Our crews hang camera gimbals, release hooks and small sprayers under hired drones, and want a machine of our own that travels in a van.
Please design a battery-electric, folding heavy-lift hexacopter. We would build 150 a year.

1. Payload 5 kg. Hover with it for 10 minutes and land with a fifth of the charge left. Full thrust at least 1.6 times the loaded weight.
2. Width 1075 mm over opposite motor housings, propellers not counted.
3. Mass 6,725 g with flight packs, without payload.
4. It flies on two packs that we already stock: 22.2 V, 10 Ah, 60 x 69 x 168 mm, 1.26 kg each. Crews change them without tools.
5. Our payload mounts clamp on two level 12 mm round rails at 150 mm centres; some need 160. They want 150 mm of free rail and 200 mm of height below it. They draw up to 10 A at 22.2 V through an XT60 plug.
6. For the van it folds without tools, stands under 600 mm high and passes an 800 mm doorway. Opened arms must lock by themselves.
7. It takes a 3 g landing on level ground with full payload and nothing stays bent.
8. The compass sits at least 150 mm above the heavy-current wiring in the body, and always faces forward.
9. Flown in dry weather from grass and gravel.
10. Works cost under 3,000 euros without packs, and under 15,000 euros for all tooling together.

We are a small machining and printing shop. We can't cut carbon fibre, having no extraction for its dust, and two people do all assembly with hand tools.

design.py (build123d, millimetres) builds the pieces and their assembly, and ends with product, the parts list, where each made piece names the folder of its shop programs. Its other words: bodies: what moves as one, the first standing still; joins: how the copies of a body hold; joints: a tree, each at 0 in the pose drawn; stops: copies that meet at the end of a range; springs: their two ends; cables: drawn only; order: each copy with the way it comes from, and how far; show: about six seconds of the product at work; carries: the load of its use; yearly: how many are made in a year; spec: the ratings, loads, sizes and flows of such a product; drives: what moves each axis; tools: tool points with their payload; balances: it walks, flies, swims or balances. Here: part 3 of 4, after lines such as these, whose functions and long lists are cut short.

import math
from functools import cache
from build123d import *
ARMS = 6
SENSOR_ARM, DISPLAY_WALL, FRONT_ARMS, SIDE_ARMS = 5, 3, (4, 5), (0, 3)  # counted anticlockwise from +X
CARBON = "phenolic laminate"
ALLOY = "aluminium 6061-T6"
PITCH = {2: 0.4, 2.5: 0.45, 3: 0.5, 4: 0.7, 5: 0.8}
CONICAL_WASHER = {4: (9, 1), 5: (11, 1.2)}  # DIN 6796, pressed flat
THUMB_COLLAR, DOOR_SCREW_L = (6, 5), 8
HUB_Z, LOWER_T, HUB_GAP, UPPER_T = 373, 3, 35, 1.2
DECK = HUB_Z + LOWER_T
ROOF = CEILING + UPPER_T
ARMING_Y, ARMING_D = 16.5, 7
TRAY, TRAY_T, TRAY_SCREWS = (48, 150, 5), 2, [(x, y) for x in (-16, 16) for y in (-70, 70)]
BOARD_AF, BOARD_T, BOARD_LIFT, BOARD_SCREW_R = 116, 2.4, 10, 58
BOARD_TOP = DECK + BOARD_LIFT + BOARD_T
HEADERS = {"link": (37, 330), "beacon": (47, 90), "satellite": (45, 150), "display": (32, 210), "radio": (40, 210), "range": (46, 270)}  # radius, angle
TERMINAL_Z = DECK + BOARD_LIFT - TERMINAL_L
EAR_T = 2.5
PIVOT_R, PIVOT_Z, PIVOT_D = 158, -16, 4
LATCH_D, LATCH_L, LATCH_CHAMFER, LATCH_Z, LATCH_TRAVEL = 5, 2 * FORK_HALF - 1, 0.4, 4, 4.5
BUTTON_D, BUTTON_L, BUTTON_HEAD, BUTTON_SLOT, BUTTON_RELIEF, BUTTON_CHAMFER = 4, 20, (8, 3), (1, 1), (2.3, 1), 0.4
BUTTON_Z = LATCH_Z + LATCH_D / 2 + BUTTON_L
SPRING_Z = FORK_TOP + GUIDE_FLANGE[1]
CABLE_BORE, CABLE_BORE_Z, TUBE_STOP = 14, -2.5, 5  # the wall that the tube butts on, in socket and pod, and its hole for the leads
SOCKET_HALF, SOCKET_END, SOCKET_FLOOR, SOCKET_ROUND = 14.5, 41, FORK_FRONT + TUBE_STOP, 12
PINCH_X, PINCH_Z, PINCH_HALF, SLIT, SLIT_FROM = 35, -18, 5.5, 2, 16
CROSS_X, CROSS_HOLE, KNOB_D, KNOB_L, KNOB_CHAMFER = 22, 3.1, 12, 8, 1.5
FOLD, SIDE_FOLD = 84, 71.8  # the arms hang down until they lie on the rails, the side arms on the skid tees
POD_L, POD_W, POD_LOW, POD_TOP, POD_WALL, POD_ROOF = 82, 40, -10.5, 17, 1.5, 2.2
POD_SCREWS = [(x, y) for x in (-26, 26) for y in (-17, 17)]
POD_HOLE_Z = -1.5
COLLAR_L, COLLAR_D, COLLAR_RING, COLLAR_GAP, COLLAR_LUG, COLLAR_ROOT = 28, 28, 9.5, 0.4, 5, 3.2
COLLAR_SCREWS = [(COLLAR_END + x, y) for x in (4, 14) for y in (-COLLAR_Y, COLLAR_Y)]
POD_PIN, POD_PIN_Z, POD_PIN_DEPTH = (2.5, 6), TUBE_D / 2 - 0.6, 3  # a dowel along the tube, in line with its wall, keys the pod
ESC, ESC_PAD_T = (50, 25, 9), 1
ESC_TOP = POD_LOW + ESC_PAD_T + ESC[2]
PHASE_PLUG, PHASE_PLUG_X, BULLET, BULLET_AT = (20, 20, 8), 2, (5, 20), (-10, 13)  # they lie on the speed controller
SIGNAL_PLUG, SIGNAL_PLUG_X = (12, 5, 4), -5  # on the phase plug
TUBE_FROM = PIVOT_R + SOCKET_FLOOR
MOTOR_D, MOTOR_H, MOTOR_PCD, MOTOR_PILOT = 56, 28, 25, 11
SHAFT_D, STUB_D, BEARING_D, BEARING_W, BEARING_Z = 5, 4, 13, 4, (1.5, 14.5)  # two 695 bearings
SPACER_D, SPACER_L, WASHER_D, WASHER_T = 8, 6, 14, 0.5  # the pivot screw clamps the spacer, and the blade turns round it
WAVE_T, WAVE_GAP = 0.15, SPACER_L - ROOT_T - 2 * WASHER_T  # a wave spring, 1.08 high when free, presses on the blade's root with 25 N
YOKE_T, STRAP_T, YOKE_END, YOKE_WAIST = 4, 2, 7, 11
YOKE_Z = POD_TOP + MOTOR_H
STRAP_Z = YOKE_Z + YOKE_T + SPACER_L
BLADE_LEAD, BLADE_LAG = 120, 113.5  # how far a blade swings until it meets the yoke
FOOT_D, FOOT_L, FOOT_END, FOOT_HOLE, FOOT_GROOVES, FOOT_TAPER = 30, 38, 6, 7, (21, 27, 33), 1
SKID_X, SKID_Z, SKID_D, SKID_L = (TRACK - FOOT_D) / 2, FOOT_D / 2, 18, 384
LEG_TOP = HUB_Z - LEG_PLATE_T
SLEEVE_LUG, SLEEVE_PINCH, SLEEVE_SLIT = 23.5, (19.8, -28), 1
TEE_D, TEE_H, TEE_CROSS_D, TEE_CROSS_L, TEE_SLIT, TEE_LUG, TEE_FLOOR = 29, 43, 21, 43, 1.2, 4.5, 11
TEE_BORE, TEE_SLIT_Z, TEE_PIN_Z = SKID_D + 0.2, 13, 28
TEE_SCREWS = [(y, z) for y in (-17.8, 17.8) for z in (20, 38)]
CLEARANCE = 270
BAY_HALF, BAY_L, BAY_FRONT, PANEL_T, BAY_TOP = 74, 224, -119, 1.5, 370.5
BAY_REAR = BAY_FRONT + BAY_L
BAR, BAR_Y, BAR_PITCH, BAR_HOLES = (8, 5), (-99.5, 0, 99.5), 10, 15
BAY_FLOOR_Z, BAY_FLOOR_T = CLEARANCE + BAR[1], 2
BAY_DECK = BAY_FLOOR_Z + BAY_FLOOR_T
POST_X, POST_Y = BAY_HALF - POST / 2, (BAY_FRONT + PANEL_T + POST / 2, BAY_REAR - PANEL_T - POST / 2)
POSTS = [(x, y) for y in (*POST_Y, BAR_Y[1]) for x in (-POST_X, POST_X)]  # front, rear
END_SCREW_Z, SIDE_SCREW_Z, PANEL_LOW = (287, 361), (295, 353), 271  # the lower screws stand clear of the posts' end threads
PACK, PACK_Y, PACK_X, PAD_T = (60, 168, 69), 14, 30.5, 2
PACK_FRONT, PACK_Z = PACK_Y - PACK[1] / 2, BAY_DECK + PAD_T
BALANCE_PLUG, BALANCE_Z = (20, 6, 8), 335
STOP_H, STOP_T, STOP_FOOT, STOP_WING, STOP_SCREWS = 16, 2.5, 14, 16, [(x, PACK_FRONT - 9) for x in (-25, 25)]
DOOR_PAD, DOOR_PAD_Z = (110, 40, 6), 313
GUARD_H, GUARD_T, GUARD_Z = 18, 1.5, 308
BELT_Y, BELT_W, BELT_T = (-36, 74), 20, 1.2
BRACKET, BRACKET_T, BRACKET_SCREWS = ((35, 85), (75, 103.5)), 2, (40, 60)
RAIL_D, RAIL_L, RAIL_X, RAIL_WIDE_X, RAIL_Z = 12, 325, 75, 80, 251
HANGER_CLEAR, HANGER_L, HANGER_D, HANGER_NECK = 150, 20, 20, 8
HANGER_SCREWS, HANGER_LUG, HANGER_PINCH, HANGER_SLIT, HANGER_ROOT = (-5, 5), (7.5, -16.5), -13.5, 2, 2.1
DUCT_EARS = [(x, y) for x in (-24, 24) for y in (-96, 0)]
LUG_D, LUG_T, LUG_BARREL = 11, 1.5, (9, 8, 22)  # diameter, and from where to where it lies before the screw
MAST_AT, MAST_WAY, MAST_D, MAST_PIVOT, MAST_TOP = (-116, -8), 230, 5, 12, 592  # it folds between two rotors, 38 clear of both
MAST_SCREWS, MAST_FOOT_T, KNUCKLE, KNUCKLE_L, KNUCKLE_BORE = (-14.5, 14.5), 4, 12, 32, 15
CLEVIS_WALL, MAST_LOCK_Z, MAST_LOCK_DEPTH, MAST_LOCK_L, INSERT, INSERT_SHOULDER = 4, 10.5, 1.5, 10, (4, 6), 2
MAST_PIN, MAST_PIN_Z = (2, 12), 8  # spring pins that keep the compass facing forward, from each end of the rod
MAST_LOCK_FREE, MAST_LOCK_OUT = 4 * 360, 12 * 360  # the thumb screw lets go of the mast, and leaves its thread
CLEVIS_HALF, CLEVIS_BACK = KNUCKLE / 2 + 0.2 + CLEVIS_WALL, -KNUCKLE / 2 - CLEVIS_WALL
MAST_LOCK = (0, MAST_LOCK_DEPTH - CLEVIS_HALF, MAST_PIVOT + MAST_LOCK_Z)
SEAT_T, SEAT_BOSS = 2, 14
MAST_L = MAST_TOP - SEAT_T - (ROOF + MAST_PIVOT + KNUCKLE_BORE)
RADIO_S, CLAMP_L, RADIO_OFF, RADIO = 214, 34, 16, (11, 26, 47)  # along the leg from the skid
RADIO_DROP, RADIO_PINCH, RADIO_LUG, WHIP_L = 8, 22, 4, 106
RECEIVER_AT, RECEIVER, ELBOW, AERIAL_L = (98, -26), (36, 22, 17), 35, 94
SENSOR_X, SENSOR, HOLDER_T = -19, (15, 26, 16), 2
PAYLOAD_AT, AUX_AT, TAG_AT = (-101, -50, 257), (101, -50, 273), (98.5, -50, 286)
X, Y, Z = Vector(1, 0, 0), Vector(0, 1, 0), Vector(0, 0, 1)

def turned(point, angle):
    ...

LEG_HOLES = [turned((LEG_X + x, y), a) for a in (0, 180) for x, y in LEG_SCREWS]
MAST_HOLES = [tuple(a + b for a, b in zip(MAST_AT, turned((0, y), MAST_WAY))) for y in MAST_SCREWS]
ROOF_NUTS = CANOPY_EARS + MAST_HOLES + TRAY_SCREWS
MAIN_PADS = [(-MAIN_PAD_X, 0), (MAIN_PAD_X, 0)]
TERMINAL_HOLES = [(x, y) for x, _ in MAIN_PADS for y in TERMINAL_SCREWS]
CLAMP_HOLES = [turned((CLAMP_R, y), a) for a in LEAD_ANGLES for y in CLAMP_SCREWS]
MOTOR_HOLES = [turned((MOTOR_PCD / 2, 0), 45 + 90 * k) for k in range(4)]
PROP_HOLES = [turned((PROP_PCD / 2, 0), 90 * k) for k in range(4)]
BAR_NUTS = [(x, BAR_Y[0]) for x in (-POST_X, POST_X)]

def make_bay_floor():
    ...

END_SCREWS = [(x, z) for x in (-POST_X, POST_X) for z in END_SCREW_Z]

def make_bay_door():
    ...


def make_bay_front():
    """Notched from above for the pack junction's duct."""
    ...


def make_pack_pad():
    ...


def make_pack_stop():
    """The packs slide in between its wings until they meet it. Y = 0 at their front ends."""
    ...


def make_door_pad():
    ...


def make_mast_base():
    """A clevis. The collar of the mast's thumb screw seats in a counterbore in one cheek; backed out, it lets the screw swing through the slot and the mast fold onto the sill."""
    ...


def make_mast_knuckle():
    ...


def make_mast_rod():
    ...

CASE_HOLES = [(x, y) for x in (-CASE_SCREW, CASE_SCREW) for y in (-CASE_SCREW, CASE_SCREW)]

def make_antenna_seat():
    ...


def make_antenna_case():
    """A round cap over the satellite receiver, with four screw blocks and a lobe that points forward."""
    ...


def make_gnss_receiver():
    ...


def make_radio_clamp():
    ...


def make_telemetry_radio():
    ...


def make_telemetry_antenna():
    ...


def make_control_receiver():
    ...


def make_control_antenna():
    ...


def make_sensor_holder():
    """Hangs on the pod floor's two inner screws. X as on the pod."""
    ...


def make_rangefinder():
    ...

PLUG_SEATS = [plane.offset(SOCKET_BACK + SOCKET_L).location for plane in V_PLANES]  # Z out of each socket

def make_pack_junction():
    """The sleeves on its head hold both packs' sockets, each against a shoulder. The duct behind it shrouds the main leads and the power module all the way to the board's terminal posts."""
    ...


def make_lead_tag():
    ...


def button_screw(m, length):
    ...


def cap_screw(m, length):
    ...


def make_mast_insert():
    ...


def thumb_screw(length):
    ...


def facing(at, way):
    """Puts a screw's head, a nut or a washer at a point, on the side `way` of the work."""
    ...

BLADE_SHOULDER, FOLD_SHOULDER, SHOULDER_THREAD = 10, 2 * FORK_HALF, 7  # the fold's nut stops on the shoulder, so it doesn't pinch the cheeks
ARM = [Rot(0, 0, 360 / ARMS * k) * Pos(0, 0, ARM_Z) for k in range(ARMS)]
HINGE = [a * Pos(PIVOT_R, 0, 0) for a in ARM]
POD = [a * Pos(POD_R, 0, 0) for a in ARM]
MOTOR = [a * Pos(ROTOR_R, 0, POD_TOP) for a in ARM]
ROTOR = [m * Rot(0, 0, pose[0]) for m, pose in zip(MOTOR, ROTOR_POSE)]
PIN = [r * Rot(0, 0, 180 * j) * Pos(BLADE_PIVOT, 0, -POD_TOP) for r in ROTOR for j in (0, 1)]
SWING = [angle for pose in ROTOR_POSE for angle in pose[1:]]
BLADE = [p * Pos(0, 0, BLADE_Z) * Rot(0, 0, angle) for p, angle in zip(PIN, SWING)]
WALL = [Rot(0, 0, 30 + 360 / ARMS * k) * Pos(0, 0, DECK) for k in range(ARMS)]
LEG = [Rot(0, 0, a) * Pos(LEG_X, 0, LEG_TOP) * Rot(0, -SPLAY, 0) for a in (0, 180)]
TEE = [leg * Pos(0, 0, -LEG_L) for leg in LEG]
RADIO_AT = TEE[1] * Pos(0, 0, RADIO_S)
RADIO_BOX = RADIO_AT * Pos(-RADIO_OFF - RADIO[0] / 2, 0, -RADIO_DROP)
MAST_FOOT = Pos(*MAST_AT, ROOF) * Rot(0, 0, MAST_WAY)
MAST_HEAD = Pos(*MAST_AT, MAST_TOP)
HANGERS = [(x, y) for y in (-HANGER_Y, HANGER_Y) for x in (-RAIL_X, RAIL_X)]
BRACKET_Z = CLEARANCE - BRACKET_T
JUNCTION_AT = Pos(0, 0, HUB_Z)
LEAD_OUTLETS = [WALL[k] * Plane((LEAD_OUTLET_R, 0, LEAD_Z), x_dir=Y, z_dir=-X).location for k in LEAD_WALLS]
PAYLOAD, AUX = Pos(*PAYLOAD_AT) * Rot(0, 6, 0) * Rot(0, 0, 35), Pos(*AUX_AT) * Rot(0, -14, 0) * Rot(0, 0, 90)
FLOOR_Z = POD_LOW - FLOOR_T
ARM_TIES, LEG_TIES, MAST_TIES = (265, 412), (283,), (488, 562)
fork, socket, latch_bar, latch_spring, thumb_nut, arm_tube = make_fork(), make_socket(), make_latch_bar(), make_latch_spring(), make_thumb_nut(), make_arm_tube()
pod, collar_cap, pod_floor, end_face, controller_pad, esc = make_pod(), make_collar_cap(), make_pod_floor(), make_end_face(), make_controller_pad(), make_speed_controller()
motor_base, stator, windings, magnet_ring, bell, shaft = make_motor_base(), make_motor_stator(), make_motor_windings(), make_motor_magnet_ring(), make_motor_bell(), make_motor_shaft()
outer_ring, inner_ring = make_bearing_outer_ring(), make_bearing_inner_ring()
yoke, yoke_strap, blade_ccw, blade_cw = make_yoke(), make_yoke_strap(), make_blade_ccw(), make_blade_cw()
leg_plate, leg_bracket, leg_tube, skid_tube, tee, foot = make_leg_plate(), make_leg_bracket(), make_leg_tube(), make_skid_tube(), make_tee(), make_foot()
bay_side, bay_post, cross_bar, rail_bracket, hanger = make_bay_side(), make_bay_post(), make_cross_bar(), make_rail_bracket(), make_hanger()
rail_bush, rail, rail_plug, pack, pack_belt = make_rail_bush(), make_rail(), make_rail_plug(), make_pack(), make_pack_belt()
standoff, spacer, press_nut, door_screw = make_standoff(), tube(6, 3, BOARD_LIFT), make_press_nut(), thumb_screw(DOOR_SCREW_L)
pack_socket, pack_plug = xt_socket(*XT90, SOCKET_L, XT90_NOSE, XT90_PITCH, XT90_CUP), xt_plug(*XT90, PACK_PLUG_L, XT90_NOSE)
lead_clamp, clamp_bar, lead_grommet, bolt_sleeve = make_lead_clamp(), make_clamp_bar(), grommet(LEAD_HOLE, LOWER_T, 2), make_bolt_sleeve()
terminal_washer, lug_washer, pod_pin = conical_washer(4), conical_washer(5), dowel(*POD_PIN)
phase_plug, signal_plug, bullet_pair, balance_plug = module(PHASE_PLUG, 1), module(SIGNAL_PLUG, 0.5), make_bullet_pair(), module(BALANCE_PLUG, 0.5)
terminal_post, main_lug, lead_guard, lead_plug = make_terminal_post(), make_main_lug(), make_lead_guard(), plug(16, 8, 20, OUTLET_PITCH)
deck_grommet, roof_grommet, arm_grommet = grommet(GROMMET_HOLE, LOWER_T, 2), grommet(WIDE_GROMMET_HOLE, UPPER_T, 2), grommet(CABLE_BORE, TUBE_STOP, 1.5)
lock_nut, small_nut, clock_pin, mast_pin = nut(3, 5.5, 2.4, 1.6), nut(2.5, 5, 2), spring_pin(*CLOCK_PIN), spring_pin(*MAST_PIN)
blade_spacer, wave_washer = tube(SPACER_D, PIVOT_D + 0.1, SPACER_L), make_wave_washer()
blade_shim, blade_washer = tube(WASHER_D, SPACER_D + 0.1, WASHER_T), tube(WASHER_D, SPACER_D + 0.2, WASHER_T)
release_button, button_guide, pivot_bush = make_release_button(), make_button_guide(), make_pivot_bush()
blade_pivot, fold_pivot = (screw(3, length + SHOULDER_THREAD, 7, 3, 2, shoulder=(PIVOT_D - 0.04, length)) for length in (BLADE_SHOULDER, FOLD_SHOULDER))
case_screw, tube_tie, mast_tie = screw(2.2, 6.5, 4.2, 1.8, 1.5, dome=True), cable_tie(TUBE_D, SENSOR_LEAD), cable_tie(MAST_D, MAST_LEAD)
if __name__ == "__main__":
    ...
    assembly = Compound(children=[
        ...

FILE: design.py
        *[h * Pos(0, 0, LATCH_Z) * Rot(90, 0, 0) * latch_bar for h in HINGE],  # Latch bar
        *[h * Pos(0, 0, SPRING_Z) * latch_spring for h in HINGE],  # Latch spring
        *[h * Pos(0, 0, BUTTON_Z) * release_button for h in HINGE],  # Release button
        *[h * socket for h in HINGE],  # Socket
        *[h * facing((SOCKET_FLOOR, 0, CABLE_BORE_Z), X) * arm_grommet for h in HINGE],  # Socket grommet
        *[h * facing((PINCH_X, -PINCH_HALF, PINCH_Z), -Y) * cap_screw(3, 12) for h in HINGE],  # Socket pinch screw
        *[h * facing((CROSS_X, -SOCKET_HALF, 0), -Y) * button_screw(3, 35) for h in HINGE],  # Cross bolt
        *[h * facing((CROSS_X, SOCKET_HALF, 0), Y) * thumb_nut for h in HINGE],  # Thumb nut
        *[a * Pos(TUBE_FROM, 0, 0) * Rot(0, 90, 0) * arm_tube for a in ARM],  # Arm tube
        *[h * Pos(CROSS_X, 0, 0) * Rot(0, 90, 0) * bolt_sleeve for h in HINGE],  # Bolt sleeve

        *[p * pod for p in POD],  # Pod
        *[p * facing((-POD_L / 2, 0, POD_HOLE_Z), -X) * arm_grommet for p in POD],  # Pod grommet
        *[p * facing((POD_PIN_DEPTH - POD_L / 2, 0, POD_PIN_Z), -X) * pod_pin for p in POD],  # Pod pin
        *[p * collar_cap for p in POD],  # Collar cap
        *[p * Pos(x, y, COLLAR_LUG) * cap_screw(2.5, 10) for p in POD for x, y in COLLAR_SCREWS],  # Collar screw
        *[p * Pos(0, 0, FLOOR_Z) * pod_floor for p in POD],  # Pod floor
        *[p * facing((x, y, FLOOR_Z), -Z) * cap_screw(2.5, 6) for k, p in enumerate(POD) for x, y in POD_SCREWS if k != SENSOR_ARM or x > 0],  # Floor screw
        *[POD[SENSOR_ARM] * facing((x, y, FLOOR_Z - HOLDER_T), -Z) * cap_screw(2.5, 8) for x, y in POD_SCREWS[:2]],  # Holder screw
        *[POD[k] * Pos(0, 0, POD_LOW + 0.5) * end_face for k in FRONT_ARMS],  # Front end face
        *[p * Pos(0, 0, POD_LOW + 0.5) * end_face for k, p in enumerate(POD) if k not in FRONT_ARMS],  # End face
        *[p * Pos(0, 0, POD_LOW) * controller_pad for p in POD],  # Controller pad
        *[p * Pos(0, 0, POD_LOW + ESC_PAD_T) * esc for p in POD],  # Speed controller
        *[p * Pos(BULLET_AT[0], s * BULLET_AT[1], ESC_TOP) * bullet_pair for p in POD for s in (-1, 1)],  # Supply connector
        *[p * Pos(PHASE_PLUG_X, 0, ESC_TOP) * phase_plug for p in POD],  # Phase connector
        *[p * Pos(SIGNAL_PLUG_X, 0, ESC_TOP + PHASE_PLUG[2]) * signal_plug for p in POD],  # Signal connector
        *[m * motor_base for m in MOTOR],  # Motor base
        *[m * stator for m in MOTOR],  # Motor stator
        *[m * windings for m in MOTOR],  # Motor windings
        *[m * Pos(0, 0, z) * outer_ring for m in MOTOR for z in BEARING_Z],  # Motor bearing outer ring
        *[m * Pos(0, 0, z) * inner_ring for m in MOTOR for z in BEARING_Z],  # Motor bearing inner ring
        *[r * shaft for r in ROTOR],  # Motor shaft
        *[r * magnet_ring for r in ROTOR],  # Motor magnet ring
        *[r * bell for r in ROTOR],  # Motor bell
        *[m * facing((x, y, -POD_ROOF), -Z) * button_screw(3, 6) for m in MOTOR for x, y in MOTOR_HOLES],  # Motor screw

        *[r * Pos(0, 0, MOTOR_H) * yoke for r in ROTOR],  # Yoke
        *[r * Pos(x, y, MOTOR_H + YOKE_T) * button_screw(3, 8) for r in ROTOR for x, y in PROP_HOLES],  # Yoke screw
        *[r * Pos(0, 0, STRAP_Z - POD_TOP) * yoke_strap for r in ROTOR],  # Yoke strap
        *[b * blade_ccw for k, b in enumerate(BLADE) if k // 2 % 2 == 0],  # Blade CCW
        *[b * blade_cw for k, b in enumerate(BLADE) if k // 2 % 2 == 1],  # Blade CW
        *[p * Pos(0, 0, YOKE_Z + YOKE_T) * blade_spacer for p in PIN],  # Blade spacer
        *[p * Pos(0, 0, YOKE_Z + YOKE_T) * wave_washer for p in PIN],  # Wave washer
        *[p * Pos(0, 0, YOKE_Z + YOKE_T + WAVE_GAP) * blade_shim for p in PIN],  # Blade shim
        *[p * Pos(0, 0, STRAP_Z - WASHER_T) * blade_washer for p in PIN],  # Blade washer
        *[p * Pos(0, 0, STRAP_Z + STRAP_T) * blade_pivot for p in PIN],  # Blade pivot
        *[p * facing((0, 0, YOKE_Z), -Z) * lock_nut for p in PIN],  # Blade nut

        *[Rot(0, 0, a) * Pos(0, 0, LEG_TOP) * leg_plate for a in (0, 180)],  # Leg plate
        *[leg * leg_bracket for leg in LEG],  # Leg bracket
        *[Pos(x, y, DECK) * button_screw(3, 12) for x, y in LEG_HOLES],  # Leg bracket screw
        *[leg * facing((SLEEVE_PINCH[0], -PINCH_HALF, SLEEVE_PINCH[1]), -Y) * cap_screw(3, 12) for leg in LEG],  # Leg pinch screw
        *[leg * leg_tube for leg in LEG],  # Leg tube
        *[t * tee for t in TEE],  # Tee
        *[t * facing((0, 0, TEE_PIN_Z), X) * clock_pin for t in TEE],  # Tee pin
        *[t * facing((TEE_LUG, y, z), X) * cap_screw(3, 14) for t in TEE for y, z in TEE_SCREWS],  # Tee screw
        *[t * facing((-TEE_LUG, y, z), -X) * lock_nut for t in TEE for y, z in TEE_SCREWS],  # Tee nut
        *[t * facing((0, -SKID_L / 2, 0), Y) * skid_tube for t in TEE],  # Skid tube
        *[facing((x, s * (SKID_L / 2 + FOOT_END), SKID_Z), Y * -s) * foot for x in (SKID_X, -SKID_X) for s in (-1, 1)],  # Foot

        Pos(0, 0, BAY_FLOOR_Z) * make_bay_floor(),  # Bay floor
        *[Pos(x, y, BAY_DECK) * bay_post for x, y in POSTS],  # Bay post
        *[Pos(x, y, DECK) * button_screw(3, 8) for x, y in POSTS],  # Upper post screw
        *[facing((x, y, BAY_FLOOR_Z), -Z) * button_screw(3, 6) for x, y in POSTS[:2]],  # Front post screw
        *[facing((x, y, BRACKET_Z), -Z) * button_screw(3, 14) for x, y in POSTS[2:4]],  # Rear post screw
        *[facing((x, y, CLEARANCE), -Z) * button_screw(3, 12) for x, y in POSTS[4:]],  # Middle post screw
        *[Pos(x, 0, 0) * Plane.YZ.location * bay_side for x in (-BAY_HALF - PANEL_T, BAY_HALF)],  # Bay side
        *[facing((s * (BAY_HALF + PANEL_T), y, z), X * s) * button_screw(3, 6) for s in (-1, 1) for y in POST_Y for z in SIDE_SCREW_Z],  # Side screw
        Pos(0, BAY_FRONT + PANEL_T, 0) * Plane.XZ.location * make_bay_front(),  # Bay front
        *[facing((x, BAY_FRONT, z), -Y) * button_screw(3, 8) for x, z in END_SCREWS],  # Front screw
        Pos(0, BAY_REAR, 0) * Plane.XZ.location * make_bay_door(),  # Bay door
        Pos(0, BAY_REAR - PANEL_T, DOOR_PAD_Z) * Plane.XZ.location * make_door_pad(),  # Door pad
        *[Pos(s * (BAY_HALF + PANEL_T), BAY_FRONT, GUARD_Z) * Rot(0, 90 - 90 * s, 0) * lead_guard for s in (-1, 1)],  # Lead guard
        *[facing((x, BAY_REAR, z), Y) * door_screw for x, z in END_SCREWS],  # Door screw
        *[Pos(0, y, CLEARANCE) * cross_bar for y in BAR_Y],  # Cross bar
        *[facing((x, y, BRACKET_Z), -Z) * button_screw(3, 14) for x, y in BAR_NUTS],  # Bar screw
        *[Pos(x, y, BAY_DECK) * lock_nut for x, y in BAR_NUTS],  # Bar nut
        *[Pos(0, 0, BRACKET_Z + BRACKET_T / 2) * Rot(180 * (y < 0), 180 * (x < 0), 0) * Pos(0, 0, -BRACKET_T / 2) * rail_bracket for x, y in HANGERS],  # Rail bracket
        *[facing((s * x, y, BRACKET_Z), -Z) * button_screw(3, 6) for y in BAR_Y[::2] for s in (-1, 1) for x in BRACKET_SCREWS],  # Bracket screw
        *[Pos(x, y, RAIL_Z) * Rot(90, 0, 0) * hanger for x, y in HANGERS],  # Hanger
        *[Pos(x, y + dy, CLEARANCE) * button_screw(3, 8) for x, y in HANGERS for dy in HANGER_SCREWS],  # Hanger screw
        *[facing((x - math.copysign(HANGER_LUG[0] / 2, x), y, RAIL_Z + HANGER_PINCH), X * -x) * cap_screw(2.5, 10) for x, y in HANGERS],  # Hanger pinch screw
        *[facing((x + math.copysign(HANGER_LUG[0] / 2, x), y, RAIL_Z + HANGER_PINCH), X * x) * small_nut for x, y in HANGERS],  # Hanger nut
        *[facing((x, y - HANGER_L / 2, RAIL_Z), Y) * rail_bush for x, y in HANGERS],  # Rail bush
        *[facing((x, -RAIL_L / 2, RAIL_Z), Y) * rail for x in (-RAIL_X, RAIL_X)],  # Rail
        *[facing((x, s * RAIL_L / 2, RAIL_Z), Y * s) * rail_plug for s in (-1, 1) for x in (-RAIL_X, RAIL_X)],  # Rail plug
        Pos(0, PACK_Y, BAY_DECK) * make_pack_pad(),  # Pack pad
        Pos(0, PACK_FRONT, BAY_DECK) * make_pack_stop(),  # Pack stop
        *[facing((x, y, BAY_FLOOR_Z), -Z) * button_screw(3, 10) for x, y in STOP_SCREWS],  # Stop screw
        *[Pos(x, y, BAY_DECK + STOP_T) * lock_nut for x, y in STOP_SCREWS],  # Stop nut
        *[Pos(x, PACK_Y, PACK_Z) * pack for x in (-PACK_X, PACK_X)],  # Battery pack
        *[Pos(x, PACK_FRONT - BALANCE_PLUG[1] / 2, BALANCE_Z) * balance_plug for x in (-PACK_X, PACK_X)],  # Balance plug
        *[Pos(0, y, BAY_FLOOR_Z) * pack_belt for y in BELT_Y],  # Pack strap
        JUNCTION_AT * make_pack_junction(),  # Pack junction
        *[facing((x, y, HUB_Z - EAR_T), -Z) * button_screw(3, 8) for x, y in DUCT_EARS],  # Junction screw
        *[Pos(x, y, TERMINAL_Z) * main_lug for x, y in MAIN_PADS],  # Main lug
        *[facing((x, y, TERMINAL_Z - LUG_T), -Z) * lug_washer for x, y in MAIN_PADS],  # Lug washer
        *[facing((x, y, TERMINAL_Z - LUG_T - CONICAL_WASHER[5][1]), -Z) * button_screw(5, 10) for x, y in MAIN_PADS],  # Lug screw
        *[JUNCTION_AT * seat * pack_socket for seat in PLUG_SEATS],  # Pack socket
        *[JUNCTION_AT * seat * pack_plug for seat in PLUG_SEATS],  # Pack plug
        PAYLOAD * lead_plug,  # Payload plug
        AUX * lead_plug,  # Auxiliary plug
        Pos(*TAG_AT) * Rot(0, 7, 0) * make_lead_tag(),  # Lead tag

        MAST_FOOT * make_mast_base(),  # Mast base
        *[Pos(x, y, ROOF + MAST_FOOT_T) * button_screw(3, 8) for x, y in MAST_HOLES],  # Mast base screw
        MAST_FOOT * facing((0, CLEVIS_HALF, MAST_PIVOT), Y) * cap_screw(3, 25),  # Mast pivot
        MAST_FOOT * facing((0, -CLEVIS_HALF, MAST_PIVOT), -Y) * lock_nut,  # Mast nut
        MAST_FOOT * facing(MAST_LOCK, -Y) * thumb_screw(MAST_LOCK_L),  # Mast lock screw
        MAST_FOOT * facing((0, INSERT_SHOULDER + INSERT[1] - KNUCKLE / 2, MAST_LOCK[2]), Y) * make_mast_insert(),  # Mast insert
        MAST_FOOT * Pos(0, 0, MAST_PIVOT) * make_mast_knuckle(),  # Mast knuckle
        MAST_FOOT * Pos(0, 0, MAST_PIVOT + KNUCKLE_BORE) * make_mast_rod(),  # Mast rod
        *[MAST_FOOT * facing((0, 0, MAST_PIVOT + KNUCKLE_BORE + z), Y) * mast_pin for z in (MAST_PIN_Z, MAST_L - MAST_PIN_Z)],  # Mast pin
        MAST_HEAD * make_antenna_seat(),  # Antenna seat
        MAST_HEAD * make_gnss_receiver(),  # Satellite receiver
        MAST_HEAD * make_antenna_case(),  # Antenna case
        *[MAST_HEAD * facing((x, y, -SEAT_T), -Z) * case_screw for x, y in CASE_HOLES],  # Case screw
        *[Pos(*MAST_AT, z) * mast_tie for z in MAST_TIES],  # Mast tie
        RADIO_AT * make_radio_clamp(),  # Radio clamp
        RADIO_AT * facing((RADIO_PINCH, RADIO_LUG, 0), Y) * button_screw(3, 14),  # Radio clamp screw
        RADIO_AT * facing((RADIO_PINCH, -RADIO_LUG, 0), -Y) * lock_nut,  # Radio clamp nut
        RADIO_BOX * make_telemetry_radio(),  # Telemetry radio
        RADIO_BOX * Pos(0, 0, -RADIO[2] / 2) * make_telemetry_antenna(),  # Telemetry antenna
        *[TEE[1] * Pos(0, 0, s) * Rot(0, 0, 180) * tube_tie for s in LEG_TIES],  # Leg tie
        Pos(*RECEIVER_AT, ROOF) * make_control_receiver(),  # Control receiver
        Pos(RECEIVER_AT[0] + RECEIVER[0] / 2, RECEIVER_AT[1], ROOF + 12) * make_control_antenna(),  # Control antenna
        POD[SENSOR_ARM] * Pos(0, 0, FLOOR_Z) * make_sensor_holder(),  # Sensor holder
        POD[SENSOR_ARM] * Pos(SENSOR_X, 0, FLOOR_Z - HOLDER_T) * make_rangefinder(),  # Rangefinder
        *[ARM[SENSOR_ARM] * Pos(r, 0, 0) * Rot(0, 90, 0) * tube_tie for r in ARM_TIES],  # Arm tie
    ])

# ---------------------------------------------------------------- the product


def of(name, k, each=1):
    """The copies of a piece that belong to arm, leg or blade k."""
    return [f"{name}-{each * k + i + 1}" for i in range(each)]


def every(name, count):
    return of(name, 0, count)


def spot(place, *point):
    return [round(v, 2) for v in (place * Pos(*point)).position]


def way(place, *direction):
    return [round(v, 4) for v in (Rot(*place.orientation) * Pos(*direction)).position.normalized()]


def blade_name(i):
    return f"Blade {'CW' if i // 2 % 2 else 'CCW'}-{i // 4 * 2 + i % 2 + 1}"


def face_name(k):
    return f"Front end face-{FRONT_ARMS.index(k) + 1}" if k in FRONT_ARMS else f"End face-{k + 1}"


def made(material, finish, *names, **more):
    return {n: {"folder": n.lower().replace(" ", "_"), "material": material, "finish": finish, **more} for n in names}


def bought(what, finish, *names, **more):
    return {n: {"bought": what, "finish": finish, **more} for n in names}


def thread(d, start, end, male=False, pitch=None):
    return {"male": male, "d": d, "pitch": pitch or PITCH[d], "from": list(start), "to": list(end)}


WEAVE, ANODISED, NYLON, STEEL, BLACK_STEEL = "#1c1c1e plastic", "black anodised", "black plastic", "stainless steel", "blackened steel"
OUTRUNNER = "brushless outrunner motor 5008, 340 KV, 22.2 V, 36 A peak, shaft 4"
AUTOPILOT = "flight controller on its carrier, with two gyroscopes, two accelerometers, compass, 1090 MHz traffic receiver and two supply inputs, 5 V 2 W"
TELEMETRY, CONTROL_LINK = "telemetry radio 915 MHz with antenna, 5 V 1 W", "control and video link 2.4 GHz with antenna, 12 V 4 W"
PACK_CONNECTOR = "XT90-S anti-spark plug with its socket, keyed, 90 A, 120 A peak"
ARM_CONNECTOR, LEAD_CONNECTOR = "XT60 board socket with its plug, keyed, 60 A", "XT30 board socket with its plug, keyed, 15 A, 30 A peak"
FLIGHT_PACK = "lithium polymer flight pack 6S, 22.2 V, 10 Ah, 25 C, with sleeved leads, balance plug and thermistor"
# Screws in tapped metal or in plain nuts go in with medium threadlocker; the thumb screws and the cross bolts have a nylon locking patch
# The terminal screws are tightened to 1.5 N m and the lug screws to 3 N m, dry, each on a conical washer that is captive on it
# Each button's stem, latch bar, track and claw is greased with PTFE grease
PIECES = {
    **made(ALLOY, ANODISED, "Lower plate", "Upper plate", "Leg plate", "Arm tube", "Leg tube", "Skid tube", "Rail", "Mast rod"),
    **made(CARBON, WEAVE, "Controller tray", "Bay floor", "Bay side", "Bay front", "Bay door"),

    **made(ALLOY, ANODISED, "Fork", "Socket", "Thumb nut", "Pod", "Collar cap", "Leg bracket", "Tee", "Bay post", "Cross bar", "Rail bracket", "Hanger"),
    **made("aluminium 7075-T6", ANODISED, "Yoke", "Yoke strap"),
    **made("aluminium 5052-H32", ANODISED, "Pod floor"),
    **made("PA12", NYLON, "Wall panel", "Display panel", "Pack junction", "Pack stop", "Lead guard", "Lead clamp", "Clamp bar", "Bolt sleeve", "Mast base", "Mast knuckle", "Antenna seat", "Antenna case", "Radio clamp", "Sensor holder"),
    **made("PA12", "#2e3238 plastic", "Canopy"),
    **made("PA6-GF30", "#202022 plastic", "Blade CCW", "Blade CW"),
    **made("stainless steel 420", STEEL, "Latch bar"),
    **made("phosphor bronze", "bronze", "Button guide"),
    **made("brass C360", "nickel", "Terminal post"),
    **made("stainless steel 303", STEEL, "Release button"),
    **made("stainless steel 304", STEEL, "Latch spring"),
    **made("rubber EPDM", "black rubber", "Foot", "Rail bush"),
    **made("rubber", "grey rubber", "Controller pad"),
    **made("foam", "black foam", "Pack pad", "Door pad", "Damper pad"),
    **made("PC", NYLON, "End face"),
    **made("PC", "#e02820 plastic", "Front end face", folder="end_face"),
    **made("FR4", "green", "Power board"),

    **bought(OUTRUNNER, ANODISED, "Motor base", material="aluminium 7075", grams=10.5, threads=[thread(3, (x, y, 0), (x, y, 4)) for x, y in MOTOR_HOLES]),
    **bought(OUTRUNNER, "steel", "Motor stator", material="silicon steel", grams=51),
    **bought(OUTRUNNER, "copper", "Motor windings", material="copper", grams=48),
    **bought(OUTRUNNER, "steel", "Motor bearing outer ring", material="bearing steel", grams=1.7),
    **bought(OUTRUNNER, "steel", "Motor bearing inner ring", material="bearing steel", grams=0.7),
    **bought(OUTRUNNER, "steel", "Motor shaft", material="hardened steel", grams=4.7),
    **bought(OUTRUNNER, BLACK_STEEL, "Motor magnet ring", material="steel and neodymium magnets", grams=27),
    **bought(OUTRUNNER, ANODISED, "Motor bell", material="aluminium 7075", grams=12, threads=[thread(3, (x, y, MOTOR_H), (x, y, MOTOR_H - 6)) for x, y in PROP_HOLES]),
    **bought("brushless speed controller 40 A, 6S, sensorless, current limit set to 36 A", "dark grey plastic", "Speed controller", grams=26),
    **bought(FLIGHT_PACK, "#30343c plastic", "Battery pack", grams=1261),
    **bought(FLIGHT_PACK, "white plastic", "Balance plug", grams=1),
    **bought(AUTOPILOT, NYLON, "Flight controller carrier", grams=40),
    **bought(AUTOPILOT, "#e87818 plastic", "Flight controller cube", grams=34),
    **bought("power module, Hall current and voltage sensor 250 A, with 5.3 V 3 A regulator", NYLON, "Power module", grams=28),
    **bought("remote identification module 5 V 0.2 W", NYLON, "Identification beacon", grams=10),
    **bought("OLED status display 0.96 inch, 5 V", "#10302c plastic", "Status display", grams=4),
    **bought("satellite receiver with compass, four constellations, 5 V 0.5 W", NYLON, "Satellite receiver", grams=24),
    **bought("downward time-of-flight laser rangefinder 12 m, 5 V 0.7 W", NYLON, "Rangefinder", grams=8),
    **bought(TELEMETRY, NYLON, "Telemetry radio", grams=16),
    **bought(TELEMETRY, NYLON, "Telemetry antenna", grams=8),
    **bought(CONTROL_LINK, NYLON, "Control receiver", grams=22),
    **bought(CONTROL_LINK, NYLON, "Control antenna", grams=9),
    **bought("lit push button 7 mm with nut, 5 V", "red plastic", "Arming button", grams=2, threads=[thread(ARMING_D, (0, 0, 0), (0, 0, -7), True, 0.75)]),
    **bought("panel nut M7 x 0.75", STEEL, "Arming button nut", material="brass", grams=0.5, threads=[thread(ARMING_D, (0, 0, 0), (0, 0, 2), pitch=0.75)]),
    **bought(ARM_CONNECTOR, "#f0b810 plastic", "Arm outlet", "Arm plug", grams=3.5),
    **bought("blade fuse 40 A, 32 V, with soldered board clips", "#e87818 plastic", "Arm fuse", grams=3),
    **bought(LEAD_CONNECTOR, "#f0b810 plastic", "Lead outlet", "Lead plug", grams=1),
    **bought("bullet plug and socket 3.5 mm, sleeved, 60 A", NYLON, "Supply connector", material="brass", grams=1.3),
    **bought("MR60 three-pole plug and socket, keyed, 60 A", "#f0b810 plastic", "Phase connector", grams=6),
    **bought("two-pole latching plug and socket, 1.25 pitch, wire to wire", "white plastic", "Signal connector", grams=0.3),
    **bought("tinned copper tube lug 16 mm2, M5, crimped and sleeved", "tin", "Main lug", material="copper", grams=5),
    **bought("XT60 plug, female, 60 A", "#f0b810 plastic", "Payload plug", "Auxiliary plug", grams=4),
    **bought(PACK_CONNECTOR, NYLON, "Pack socket", "Pack plug", grams=7),
    **bought("cable flag label", "#55585e plastic", "Lead tag", material="PVC", grams=0.5, flexible=True),
    **bought("hook-and-loop strap 20 x 450", "black fabric", "Pack strap", material="fabric", grams=7, flexible=True),
    **bought("cable tie 2.5 x 160, nylon, 80 N", NYLON, "Arm tie", "Leg tie", material="PA6", grams=0.3, flexible=True),
    **bought("cable tie 2.5 x 100, nylon, 80 N", NYLON, "Mast tie", material="PA6", grams=0.2, flexible=True),
    **bought("push-in rubber grommet with a tapered lip, for a 12 mm hole in a 3 mm panel, bore 8", "black rubber", "Grommet", material="rubber", grams=0.7),
    **bought("push-in rubber grommet with a tapered lip, for a 16 mm hole in a 3 mm panel, bore 12", "black rubber", "Lead grommet", material="rubber", grams=0.9),
    **bought("push-in rubber grommet with a tapered lip, for a 14 mm hole in a 1.2 mm panel, bore 10", "black rubber", "Roof grommet", material="rubber", grams=0.7),
    **bought("push-in rubber grommet with a tapered lip, for a 14 mm hole in a 3 mm panel, bore 10", "black rubber", "Module grommet", material="rubber", grams=0.8),
    **bought("push-in rubber grommet with a tapered lip, for a 14 mm hole in a 5 mm panel, bore 11", "black rubber", "Socket grommet", "Pod grommet", material="rubber", grams=0.7),
    **bought("rubber end plug for 12 x 0.8 tube", "black rubber", "Rail plug", material="rubber", grams=0.9),
    **bought("aluminium round spacer M3 x 35, threaded, outside 5", ANODISED, "Standoff", material="aluminium", grams=1.3, threads=[thread(3, (0, 0, 0), (0, 0, HUB_GAP))]),
    **bought("aluminium round spacer M3 x 10, threaded, outside 6", "aluminium", "Board spacer", material="aluminium", grams=0.6, threads=[thread(3, (0, 0, 0), (0, 0, BOARD_LIFT))]),
    **bought("ptfe washer 8.2 x 14 x 0.5", "dark grey plastic", "Blade washer", material="PTFE", grams=0.1),
    **bought("shim ring DIN 988 8 x 14 x 0.5", STEEL, "Blade shim", material="steel", grams=0.4),
    **bought("stainless steel spacer 4.1 x 8 x 6", STEEL, "Blade spacer", material="stainless steel", grams=1.7),
    **bought("wave spring washer 8 x 14 x 0.15, for 8 mm shaft, 25 N", STEEL, "Wave washer", material="spring steel", grams=0.12, flexible=True),
    **bought("conical spring washer DIN 6796 M4, 4.3 x 9 x 1", STEEL, "Terminal washer", material="stainless spring steel", grams=0.4),
    **bought("conical spring washer DIN 6796 M5, 5.3 x 11 x 1.2", STEEL, "Lug washer", material="stainless spring steel", grams=0.7),
    **bought("flanged plain bush 4 x 5.5 x 6, flange 9.5, plastic", "dark grey plastic", "Pivot bush", material="filled pa6 with solid lubricant", grams=0.15),
    **bought("slotted spring pin ISO 8752 3 x 28, heavy duty", BLACK_STEEL, "Tee pin", material="spring steel", grams=0.9, flexible=True),
    **bought("slotted spring pin ISO 8752 2 x 12, heavy duty", BLACK_STEEL, "Mast pin", material="spring steel", grams=0.2, flexible=True),
    **bought("knurled thumb screw M3 x 8, with collar, head 12 x 7.5", BLACK_STEEL, "Door screw", material="stainless steel", grams=3.6, threads=[thread(3, (0, 0, 0), (0, 0, -DOOR_SCREW_L), male=True)]),
    **bought("knurled thumb screw M3 x 10, with collar, head 12 x 7.5", BLACK_STEEL, "Mast lock screw", material="stainless steel", grams=3.7, threads=[thread(3, (0, 0, 0), (0, 0, -MAST_LOCK_L), male=True)]),
    **bought("shoulder screw 4 x 40, M3, stainless", STEEL, "Fold pivot", material="stainless steel", grams=5.1,
             threads=[thread(3, (0, 0, -FOLD_SHOULDER - 0.8), (0, 0, -FOLD_SHOULDER - SHOULDER_THREAD), male=True)]),
    **bought("shoulder screw 4 x 10, M3, stainless", STEEL, "Blade pivot", material="stainless steel", grams=2.1,
             threads=[thread(3, (0, 0, -BLADE_SHOULDER - 1.5), (0, 0, -BLADE_SHOULDER - SHOULDER_THREAD), male=True)]),
    **bought("ISO7380 M3x6", STEEL, "Board screw", "Upper fork screw", "Motor screw", "Front post screw", "Side screw", "Bracket screw", "Tray screw", "Canopy screw"),
    **bought("ISO7380 M3x8", STEEL, "Lower standoff screw", "Upper standoff screw", "Spacer screw", "Lower fork screw",
             "Yoke screw", "Upper post screw", "Front screw", "Hanger screw", "Junction screw", "Mast base screw"),
    **bought("ISO7380 M3x10", STEEL, "Stop screw"),
    **bought("ISO7380 M3x12", STEEL, "Leg plate screw", "Leg bracket screw", "Middle post screw"),
    **bought("ISO7380 M3x14", STEEL, "Rear post screw", "Bar screw", "Radio clamp screw"),
    **bought("ISO7380 M3x35", STEEL, "Cross bolt"),
    **bought("ISO7380 M4x10", STEEL, "Terminal screw"),
    **bought("ISO7380 M5x10", STEEL, "Lug screw"),
    **bought("ISO4762 M3x12", STEEL, "Socket pinch screw", "Leg pinch screw"),
    **bought("ISO4762 M3x14", STEEL, "Tee screw"),
    **bought("ISO4762 M3x25", STEEL, "Mast pivot", "Clamp screw"),
    **bought("ISO4762 M2.5x6", STEEL, "Floor screw"),
    **bought("ISO4762 M2.5x8", STEEL, "Holder screw"),
    **bought("ISO4762 M2.5x10", STEEL, "Collar screw", "Hanger pinch screw"),
    **bought("ISO2338 2.5x6", STEEL, "Pod pin"),
    **bought("TAPPING 2.2x6.5", STEEL, "Case screw"),
    **bought("ISO10511 M3", STEEL, "Fold nut", "Blade nut", "Stop nut", "Mast nut", "Tee nut", "Bar nut", "Radio clamp nut"),
    **bought("ISO4032 M2.5", STEEL, "Hanger nut"),
    **bought("INSERT M3x6", "brass", "Mast insert"),
    **bought("CLINCH M3", STEEL, "Press nut", "Junction nut", "Clamp nut"),  # pressed in after anodising
}
PIECES["Latch bar"]["threads"] = [thread(3, (0, -LATCH_D / 2, 0), (0, LATCH_D / 2, 0))]
PIECES["Release button"]["threads"] = [thread(3, (0, 0, -BUTTON_L - BUTTON_RELIEF[1]), (0, 0, -BUTTON_L - LATCH_D), male=True)]
PIECES["Thumb nut"]["threads"] = [thread(3, (0, 0, 0), (0, 0, KNOB_L))]

MOTOR_FIXED = (("Motor base", 1), ("Motor stator", 1), ("Motor windings", 1), ("Motor bearing outer ring", 2))
MOTOR_TURNING = (("Motor shaft", 1), ("Motor bell", 1), ("Motor magnet ring", 1), ("Motor bearing inner ring", 2))
POD_PLUGS = (("Supply connector", 2), ("Phase connector", 1), ("Signal connector", 1))
ON_ARM = (("Socket", 1), ("Pivot bush", 2), ("Socket grommet", 1), ("Pod grommet", 1), ("Socket pinch screw", 1), ("Cross bolt", 1), ("Thumb nut", 1), ("Arm tube", 1), ("Pod", 1), ("Collar cap", 1), ("Collar screw", 4),
          ("Bolt sleeve", 1), ("Pod pin", 1), ("Pod floor", 1), ("Controller pad", 1), ("Speed controller", 1), *POD_PLUGS, ("Motor screw", 4), *MOTOR_FIXED)
ON_ROTOR = (("Yoke", 1), ("Yoke screw", 4), ("Yoke strap", 1), ("Blade spacer", 2), ("Wave washer", 2), ("Blade shim", 2), ("Blade washer", 2), ("Blade pivot", 2), ("Blade nut", 2), *MOTOR_TURNING)


def kit(pieces, k):
    return [copy for name, each in pieces for copy in of(name, k, each)]


def put(copies, side, travel):
    return {"put": [copies] if isinstance(copies, str) else copies, "from": list(side), "travel": travel}


def first(copies):
    return {"put": [copies] if isinstance(copies, str) else copies}


def tied(copies):
    return {"put": copies, "in_place": "tied"}


def group(name, *steps):
    return {"group": name, "steps": list(steps)}


BODIES, JOINS, JOINTS, STOPS, SPRINGS, DRIVES, ARM_STEPS, PROPELLER_STEPS = {"frame": ["Lower plate-1"]}, [], [], [], [], [], [], []
for k in range(ARMS):
    n, out, across = k + 1, Vector(way(ARM[k], 1, 0, 0)), Vector(way(ARM[k], 0, 1, 0))
    fold, rest = (SIDE_FOLD, [f"Pod floor-{n}", f"Tee-{SIDE_ARMS.index(k) + 1}"]) if k in SIDE_ARMS else (FOLD, [f"Arm tube-{n}", f"Rail-{2 if out.X > 0 else 1}"])
    BODIES[f"latch {n}"] = [f"Latch bar-{n}", f"Release button-{n}"]
    floor_screws = of("Floor screw", k, 4)[:2] + every("Holder screw", 2) if k == SENSOR_ARM else of("Floor screw", k, 4)
    BODIES[f"arm {n}"] = [*kit(ON_ARM, k), *floor_screws, face_name(k)]
    BODIES[f"rotor {n}"] = kit(ON_ROTOR, k)
    JOINS += [[f"Arm tube-{n}", f"{clamp}-{n}", "clamp"] for clamp in ("Socket", "Pod", "Collar cap")]
    JOINS += [[face_name(k), f"Pod-{n}", "glue"], [f"Controller pad-{n}", f"Pod floor-{n}", "glue"], [f"Speed controller-{n}", f"Controller pad-{n}", "glue"],
              [f"Arm outlet-{n}", "Power board-1", "solder"], [f"Arm fuse-{n}", "Power board-1", "solder"], *[[f"{wall} grommet-{n}", f"{wall}-{n}", "snap"] for wall in ("Socket", "Pod")]]
    JOINS += [[f"Phase connector-{n}", f"Speed controller-{n}", "glue"], [f"Signal connector-{n}", f"Phase connector-{n}", "glue"], [f"Bolt sleeve-{n}", f"Arm tube-{n}", "glue"]]
    JOINS += [[f"Button guide-{n}", f"Fork-{n}", "press"], [f"Pod pin-{n}", f"Pod-{n}", "press"], *[[bush, f"Socket-{n}", "press"] for bush in of("Pivot bush", k, 2)]]
    JOINTS += [
        {"name": f"release {n}", "type": "slide", "on": "frame", "moves": f"latch {n}", "at": spot(HINGE[k], 0, 0, LATCH_Z), "axis": [0, 0, -1], "range": [0, LATCH_TRAVEL]},
        {"name": f"fold {n}", "type": "hinge", "on": "frame", "moves": f"arm {n}", "at": spot(HINGE[k], 0, 0, PIVOT_Z), "axis": list(across), "range": [0, fold],
         "after": {f"release {n}": LATCH_TRAVEL}, "holds_by": [f"Socket-{n}", f"Latch bar-{n}"]},
        {"name": f"rotor {n}", "type": "hinge", "on": f"arm {n}", "moves": f"rotor {n}", "at": spot(MOTOR[k], 0, 0, MOTOR_H / 2), "axis": [0, 0, 1]}]
    STOPS += [{"joint": f"release {n}", "at": at, "between": [f"Latch bar-{n}", f"{stop}-{n}"]} for at, stop in ((0, "Socket"), (LATCH_TRAVEL, "Fork"))]
    STOPS += [{"joint": f"fold {n}", "at": 0, "between": [f"Socket-{n}", f"Fork-{n}"]}, {"joint": f"fold {n}", "at": fold, "between": rest}]
    SPRINGS += [{"copy": f"Latch spring-{n}", "from": ["frame", spot(HINGE[k], 0, 0, SPRING_Z)], "to": [f"latch {n}", spot(HINGE[k], 0, 0, BUTTON_Z)]}]
    DRIVES += [{"joint": f"rotor {n}", "by": [f"Motor stator-{n}", f"Motor magnet ring-{n}"], "rated": 0.55, "peak": 1.0, "speed": 5800 * 6, "brake": False}]
    for i in (2 * k, 2 * k + 1):
        name, ends = f"blade {n}{'ab'[i % 2]}", (-BLADE_LEAD, BLADE_LAG) if k % 2 else (-BLADE_LAG, BLADE_LEAD)
        BODIES[name] = [blade_name(i)]
        JOINTS += [{"name": name, "type": "hinge", "on": f"rotor {n}", "moves": name, "at": spot(BLADE[i], 0, 0, 0), "axis": [0, 0, 1],
                    "range": [end - SWING[i] for end in ends], "holds_by": [f"Blade shim-{i + 1}", blade_name(i)]}]
    sensor = [put("Sensor holder-1", -Z, 20), put("Rangefinder-1", -Z, 25)] if k == SENSOR_ARM else []
    bushes = of("Pivot bush", k, 2)
    ARM_STEPS += [  # the arm's lead is threaded through socket, tube and pod, bullets first, before they are pushed together; all plugs in the pod are joined before its floor goes on
        group(f"pod floor {n}", first(f"Pod floor-{n}"), put(f"Controller pad-{n}", Z, 10), put(f"Speed controller-{n}", Z, 15), *[put(of(name, k, each), Z, 10) for name, each in POD_PLUGS]),
        group(f"socket {n}", first(f"Socket-{n}"), put(f"Socket grommet-{n}", out, 45), put(bushes[0], -across, 10), put(bushes[1], across, 10)),
        group(f"tube {n}", first(f"Arm tube-{n}"), put(f"Bolt sleeve-{n}", -out, 20)),
        group(f"arm {n}", first(f"Pod-{n}"), put(f"Pod pin-{n}", -out, 35), put(f"Pod grommet-{n}", -out, 40), put(kit(MOTOR_FIXED + MOTOR_TURNING, k), Z, 20), put(of("Motor screw", k, 4), -Z, 40),
              put(f"@tube {n}", -out, 40), put(f"Collar cap-{n}", Z, 50), put(of("Collar screw", k, 4), Z, 20),
              put(f"@socket {n}", -out, 45), put(f"Cross bolt-{n}", -across, 45), put(f"Thumb nut-{n}", across, 15), put(f"Socket pinch screw-{n}", -across, 25),
              put(f"@pod floor {n}", -Z, 30), *sensor, put(floor_screws, -Z, 25), put(face_name(k), out, 25)),
        put(f"Button guide-{n}", Z, 15), put(f"@arm {n}", out, 30), put(f"Fold pivot-{n}", across, 50), put(f"Fold nut-{n}", -across, 10), put(f"Arm plug-{n}", out, 10),
        put(f"Latch bar-{n}", across, 45), put(f"Latch spring-{n}", Z, 15), put(f"Release button-{n}", Z, 30)]
    PROPELLER_STEPS += [  # stacked upside down on its two pivots, from blades paired to 0.02 g, and balanced to 1 g mm on a mandrel in the yoke's bore
        group(f"propeller {n}", first(f"Yoke strap-{n}"), put(of("Blade pivot", k, 2), Z, 20), put(of("Blade spacer", k, 2), -Z, 20), put(of("Blade washer", k, 2), -Z, 20),
              put([blade_name(2 * k), blade_name(2 * k + 1)], -Z, 20), put(of("Blade shim", k, 2), -Z, 15), put(of("Wave washer", k, 2), -Z, 15), put(f"Yoke-{n}", -Z, 15), put(of("Blade nut", k, 2), -Z, 10)),
        put(f"@propeller {n}", Z, 15), put(of("Yoke screw", k, 4), Z, 20)]

BODIES[f"arm {SENSOR_ARM + 1}"] += ["Sensor holder-1", "Rangefinder-1", *every("Arm tie", len(ARM_TIES))]
BODIES["mast lock"] = ["Mast lock screw-1"]
BODIES["mast"] = ["Mast knuckle-1", "Mast insert-1", "Mast rod-1", *every("Mast pin", 2), "Antenna seat-1", "Satellite receiver-1", "Antenna case-1", *every("Case screw", 4), *every("Mast tie", len(MAST_TIES))]
JOINTS += [{"name": "mast lock", "type": "screw", "on": "mast", "moves": "mast lock", "at": spot(MAST_FOOT, *MAST_LOCK),
            "axis": way(MAST_FOOT, 0, -1, 0), "pitch": PITCH[3], "range": [0, MAST_LOCK_OUT], "comes_out": True},
           {"name": "mast", "type": "hinge", "on": "frame", "moves": "mast", "at": spot(MAST_FOOT, 0, 0, MAST_PIVOT), "axis": way(MAST_FOOT, 0, 1, 0), "range": [0, 90],
            "after": {"mast lock": MAST_LOCK_FREE}, "holds_by": ["Mast lock screw-1", "Mast base-1"]}]
STOPS += [{"joint": "mast", "at": at, "between": ["Mast knuckle-1", "Mast base-1"]} for at in (0, 90)]

LEG_STEPS = []
for k, leg in enumerate(LEG):
    n, up, out, along = k + 1, Vector(way(leg, 0, 0, 1)), Vector(way(leg, 1, 0, 0)), Vector(way(leg, 0, 1, 0))
    feet = of("Foot", k, 2)
    JOINS += [[f"Leg tube-{n}", f"Leg bracket-{n}", "clamp"], [f"Leg tube-{n}", f"Tee-{n}", "clamp"], [f"Tee pin-{n}", f"Tee-{n}", "press"], [f"Skid tube-{n}", f"Tee-{n}", "glue"],
              *[[foot_copy, f"Skid tube-{n}", "press"] for foot_copy in feet]]
    radio = [put("Radio clamp-1", up, 220), put("Radio clamp screw-1", along, 20), put("Radio clamp nut-1", -along, 10),
             put(["Telemetry radio-1", "Telemetry antenna-1"], -out, 15)] if k else []
    LEG_STEPS += [
        group(f"leg {n}", first(f"Tee-{n}"), put(f"Skid tube-{n}", Y, 220), put(f"Leg tube-{n}", up, 40), put(f"Tee pin-{n}", out, 30), put(of("Tee screw", k, 4), out, 20),
              put(of("Tee nut", k, 4), -out, 15), put(feet[0], -Y, 40), put(feet[1], Y, 40), *radio),
        put(f"@leg {n}", -up, 50), put(f"Leg pinch screw-{n}", -along, 25)]

# Glue under an electronic unit, a connector in a pod or a pad is double-sided tape, and a strap's tie is its hook-and-loop closure
JOINS += [
    *[[copy, "Lower plate-1", "snap"] for copy in every("Grommet", 2) + every("Lead grommet", 2)], *[[copy, "Upper plate-1", "snap"] for copy in every("Roof grommet", 2)],
    ["Module grommet-1", "Lower plate-1", "snap"], *[[outlet, "Power board-1", "solder"] for outlet in every("Lead outlet", 2)],
    *[[copy, "Pack junction-1", "glue"] for copy in ("Power module-1", *every("Pack socket", 2))], *[[f"Lead guard-{n}", f"Bay side-{n}", "glue"] for n in (1, 2)],
    ["Status display-1", "Display panel-1", "glue"], ["Identification beacon-1", "Lower plate-1", "glue"],
    *[[copy, "Upper plate-1", "press"] for copy in every("Press nut", len(ROOF_NUTS))], *[[copy, "Lower plate-1", "press"] for copy in every("Junction nut", len(DUCT_EARS)) + every("Clamp nut", len(CLAMP_HOLES))],
    ["Damper pad-1", "Controller tray-1", "glue"], ["Flight controller carrier-1", "Damper pad-1", "glue"], ["Control receiver-1", "Upper plate-1", "glue"],
    *[[f"Hanger-{n}", f"Rail bush-{n}", "clamp"] for n in range(1, 5)], *[[f"Rail bush-{k + 1}", f"Rail-{k % 2 + 1}", "press"] for k in range(4)],
    *[[f"Rail plug-{k + 1}", f"Rail-{k % 2 + 1}", "press"] for k in range(4)],
    ["Pack pad-1", "Bay floor-1", "glue"], ["Door pad-1", "Bay door-1", "glue"], *[[strap, held, "tie"] for strap in every("Pack strap", 2) for held in (*every("Battery pack", 2), "Bay floor-1")],
    ["Mast insert-1", "Mast knuckle-1", "press"],  # melted in
    ["Mast pin-1", "Mast rod-1", "press"], ["Mast pin-2", "Mast rod-1", "press"],
    ["Mast rod-1", "Mast knuckle-1", "glue"], ["Mast rod-1", "Antenna seat-1", "glue"], ["Satellite receiver-1", "Antenna seat-1", "glue"],
    ["Radio clamp-1", "Leg tube-2", "clamp"], ["Telemetry radio-1", "Radio clamp-1", "glue"], ["Rangefinder-1", "Sensor holder-1", "glue"],
    *[[tie, f"Arm tube-{SENSOR_ARM + 1}", "tie"] for tie in every("Arm tie", len(ARM_TIES))], *[[tie, "Mast rod-1", "tie"] for tie in every("Mast tie", len(MAST_TIES))],
    ["Leg tie-1", "Leg tube-2", "tie"]]

WALL_OUTWARD, MAST_ACROSS = Vector(way(WALL[DISPLAY_WALL], 1, 0, 0)), Vector(way(MAST_FOOT, 0, 1, 0))
ORDER = [
    first("Lower plate-1"), put([*every("Grommet", 2), *every("Lead grommet", 2), "Module grommet-1", *every("Junction nut", len(DUCT_EARS))], Z, 10), put(every("Clamp nut", len(CLAMP_HOLES)), -Z, 10),
    put(every("Fork", ARMS), Z, 10), put(every("Lower fork screw", 16), -Z, 15), put(every("Leg plate", 2), -Z, 10), put(every("Leg plate screw", 8), -Z, 15),
    put(every("Leg bracket", 2), -Z, 10), put(every("Leg bracket screw", 8), Z, 45),
    put(every("Standoff", ARMS), Z, 40), put(every("Lower standoff screw", ARMS), -Z, 15), put(every("Board spacer", 3), Z, 40), put(every("Spacer screw", 3), -Z, 15),
    put("Identification beacon-1", Z, 40),
    group("board", first("Power board-1"), put(every("Arm outlet", ARMS), Z, 10), put(every("Arm fuse", ARMS), Z, 10), put(every("Lead outlet", 2), Z, 10),
          put(every("Terminal post", 2), -Z, 10), put(every("Terminal washer", len(TERMINAL_HOLES)), Z, 10), put(every("Terminal screw", len(TERMINAL_HOLES)), Z, 15)),
    put("@board", Z, 40), put(every("Board screw", 3), Z, 30),
    put("Payload plug-1", -Z, 25), put("Auxiliary plug-1", -Z, 25),  # their leads are finished on the bench, and go up through the grommets with the small plug first
    *[put(f"Lead plug-{k + 1}", way(place, 0, 0, -1), 7) for k, place in enumerate(LEAD_OUTLETS)],
    put(every("Lead clamp", 2), Z, 20), put(every("Clamp bar", 2), Z, 20), put(every("Clamp screw", len(CLAMP_HOLES)), Z, 30),
    group("main harness", first("Pack junction-1"), *[put(f"Pack socket-{k + 1}", way(seat, 0, 0, 1), 30) for k, seat in enumerate(PLUG_SEATS)],
          put("Power module-1", Z, 20), put(every("Main lug", 2), Z, 20)),  # the sockets go in with their leads soldered and sleeved; the module is soldered to them above the open duct
    put("@main harness", -Z, 25), put(every("Junction screw", len(DUCT_EARS)), -Z, 25), put(every("Lug washer", 2), -Z, 25), put(every("Lug screw", 2), -Z, 25),
    group("hangers", first("Cross bar-1"), put(every("Rail bracket", 2), -Z, 10), put(every("Bracket screw", 4), -Z, 15), put(every("Hanger", 2), -Z, 10), put(every("Hanger screw", 4), Z, 15)),
    group("rear hangers", first("Cross bar-3"), put(of("Rail bracket", 1, 2), -Z, 10), put(of("Bracket screw", 1, 4), -Z, 15), put(of("Hanger", 1, 2), -Z, 10), put(of("Hanger screw", 1, 4), Z, 15)),
    group("bay", first("Bay floor-1"), put("Pack pad-1", Z, 10), put("Pack stop-1", Z, 20), put(every("Stop screw", 2), -Z, 15), put(every("Stop nut", 2), Z, 20),
          put(every("Bay post", len(POSTS)), Z, 10), put(every("Front post screw", 2), -Z, 15),
          put("@hangers", -Z, 10), put(every("Bar screw", 2), -Z, 40), put(every("Bar nut", 2), Z, 10), put("Cross bar-2", -Z, 35), put(every("Middle post screw", 2), -Z, 40),
          put("@rear hangers", -Z, 10), put(every("Rear post screw", 2), -Z, 40),
          put("Bay side-1", -X, 15), put(every("Side screw", 4), -X, 15), put("Bay side-2", X, 15), put(of("Side screw", 1, 4), X, 15),
          put("Bay front-1", -Y, 10), put(every("Front screw", 4), -Y, 15), put("Lead guard-1", -X, 10), put("Lead guard-2", X, 10),
          put(every("Rail bush", 2), -Y, 50), put(of("Rail bush", 1, 2), Y, 35), put(every("Rail", 2), -Y, 290), put(every("Rail plug", 2), -Y, 15), put(of("Rail plug", 1, 2), Y, 15),
          put(["Hanger pinch screw-1", "Hanger pinch screw-3", "Hanger nut-2", "Hanger nut-4"], X, 15), put(["Hanger pinch screw-2", "Hanger pinch screw-4", "Hanger nut-1", "Hanger nut-3"], -X, 15)),
    put("@bay", -Z, 30), put(every("Upper post screw", len(POSTS)), Z, 45),
    *LEG_STEPS, *ARM_STEPS,
    group("display panel", first("Display panel-1"), put("Status display-1", -WALL_OUTWARD, 15), put("Arming button-1", WALL_OUTWARD, 15), put("Arming button nut-1", -WALL_OUTWARD, 15)),
    put("@display panel", Z, 40), put(every("Wall panel", ARMS - 1), Z, 40),
    group("upper plate", first("Upper plate-1"), put(every("Press nut", len(ROOF_NUTS)), -Z, 10), put(every("Roof grommet", 2), Z, 10)), put("@upper plate", Z, 20),
    put(every("Upper fork screw", 4 * ARMS), Z, 20), put(every("Upper standoff screw", ARMS), Z, 20),
    put(["Control receiver-1", "Control antenna-1"], Z, 20), put("Mast base-1", Z, 20), put(every("Mast base screw", 2), Z, 30),
    group("mast", first("Antenna seat-1"), put("Satellite receiver-1", Z, 10), put("Antenna case-1", Z, 20), put(every("Case screw", 4), -Z, 20), put("Mast rod-1", -Z, 20), put("Mast knuckle-1", -Z, 25),
          put("Mast insert-1", MAST_ACROSS, 15), put(every("Mast pin", 2), MAST_ACROSS, 15)),
    put("@mast", Z, 30), put("Mast pivot-1", MAST_ACROSS, 27), put("Mast nut-1", -MAST_ACROSS, 10), put("Mast lock screw-1", -MAST_ACROSS, 12),
    group("flight controller", first("Controller tray-1"), put("Damper pad-1", Z, 10), put(["Flight controller carrier-1", "Flight controller cube-1"], Z, 10)),
    put("@flight controller", Z, 20), put(every("Tray screw", len(TRAY_SCREWS)), Z, 20),  # after all leads are plugged into the board through the hatch
    tied(["Lead tag-1"]), tied([*every("Arm tie", len(ARM_TIES)), *every("Mast tie", len(MAST_TIES)), "Leg tie-1"]),
    *PROPELLER_STEPS,
    put("Canopy-1", Z, 45), put(every("Canopy screw", 4), Z, 45),
    {"put": every("Pack strap", 2), "in_place": "threaded"},  # the front strap stays closed as a loop; only the one at the door is opened for a change
    *[put([f"Battery pack-{n}", f"Balance plug-{n}"], Y, 190) for n in (1, 2)], *[put(f"Pack plug-{k + 1}", way(seat, 0, 0, 1), 15) for k, seat in enumerate(PLUG_SEATS)],
    group("door", first("Bay door-1"), put("Door pad-1", -Y, 10)), put("@door", Y, 45), put(every("Door screw", 4), Y, 20)]

# Supply rails
#            The packs never switch themselves off in flight: the flight controller warns, and lands, by the power module's volts and amperes. They are charged out of the craft, by their balance plugs.
#   22.2 V   six XT60 arm outlets, each behind a 40 A blade fuse, 14 AWG, 11 A in hover, 36 A at the limit: two bullets of opposite sex to a 40 A speed controller in each pod, three 16 AWG phases and an MR60 to its motor
#   22.2 V   payload plug behind a 15 A fuse, auxiliary plug behind a 10 A fuse: each on 16 AWG silicone leads from an XT30 on the board, through a clamp; each converter behind a 3 A fuse
#   5.3 V 3 A  regulator in the power module: the flight controller's first supply input, and nothing else
#   5 V 3 A  step-down converter on the board: the flight controller's second input, behind a 1.1 A resettable fuse; satellite receiver, telemetry radio, rangefinder,
#            display with arming button, and beacon, each behind its own of 0.5 A
#   12 V 2 A step-down converter on the board: control and video link, behind a 0.75 A resettable fuse, on the only seven-way socket
# Signals run by way of the board: the flight controller's two looms, a PWM pair to each speed controller, and one lead to each other unit.
# The motors have no brake and no encoder. Stop: the arming button and the transmitter's motor cut end all six PWM signals; pulling the pack plugs isolates the craft.
RED, BLACK, WHITE, HERE = "red rubber", "black rubber", "white rubber", Location()


def along(body, place, *points):
    """Points of a cable, each x, y, z and its heading, in the coordinates of a place."""
    return [[body, spot(place, *p[:3]), way(place, *p[3:])] for p in points]


def bent(radius, *stations):
    """Points of a cable that runs straight from station to station, and rounds each corner at the radius."""
    stations = [Vector(*station) for station in stations]
    headings = [(b - a).normalized() for a, b in zip(stations, stations[1:])]
    points = [(*stations[0], *headings[0])]
    for corner, into, out in zip(stations[1:], headings, headings[1:]):
        angle, inward = math.acos(into.dot(out)), (out - into * into.dot(out)).normalized()
        centre, steps = corner - into * radius * math.tan(angle / 2) + inward * radius, math.ceil(angle / math.radians(20))
        for a in (angle * k / steps for k in range(steps + 1)):
            points += [(*(centre + (into * math.sin(a) - inward * math.cos(a)) * radius), *(into * math.cos(a) + inward * math.sin(a)))]
    return points + [(*stations[-1], *headings[-1])]


def cable(d, finish, *runs):
    return {"d": d, "finish": finish, "through": [point for run in runs for point in run]}


def header(name):
    radius, angle = HEADERS[name]
    return (*turned((radius, 0), angle), BOARD_TOP, 0, 0, 1)


CABLES = []  # the leads to the arms and the mast lie in bows inside the hub, which straighten as they fold
BULLET_Z, PHASE_Z, SIGNAL_Z = ESC_TOP + BULLET[0] / 2, ESC_TOP + PHASE_PLUG[2] / 2, ESC_TOP + PHASE_PLUG[2] + SIGNAL_PLUG[2] / 2
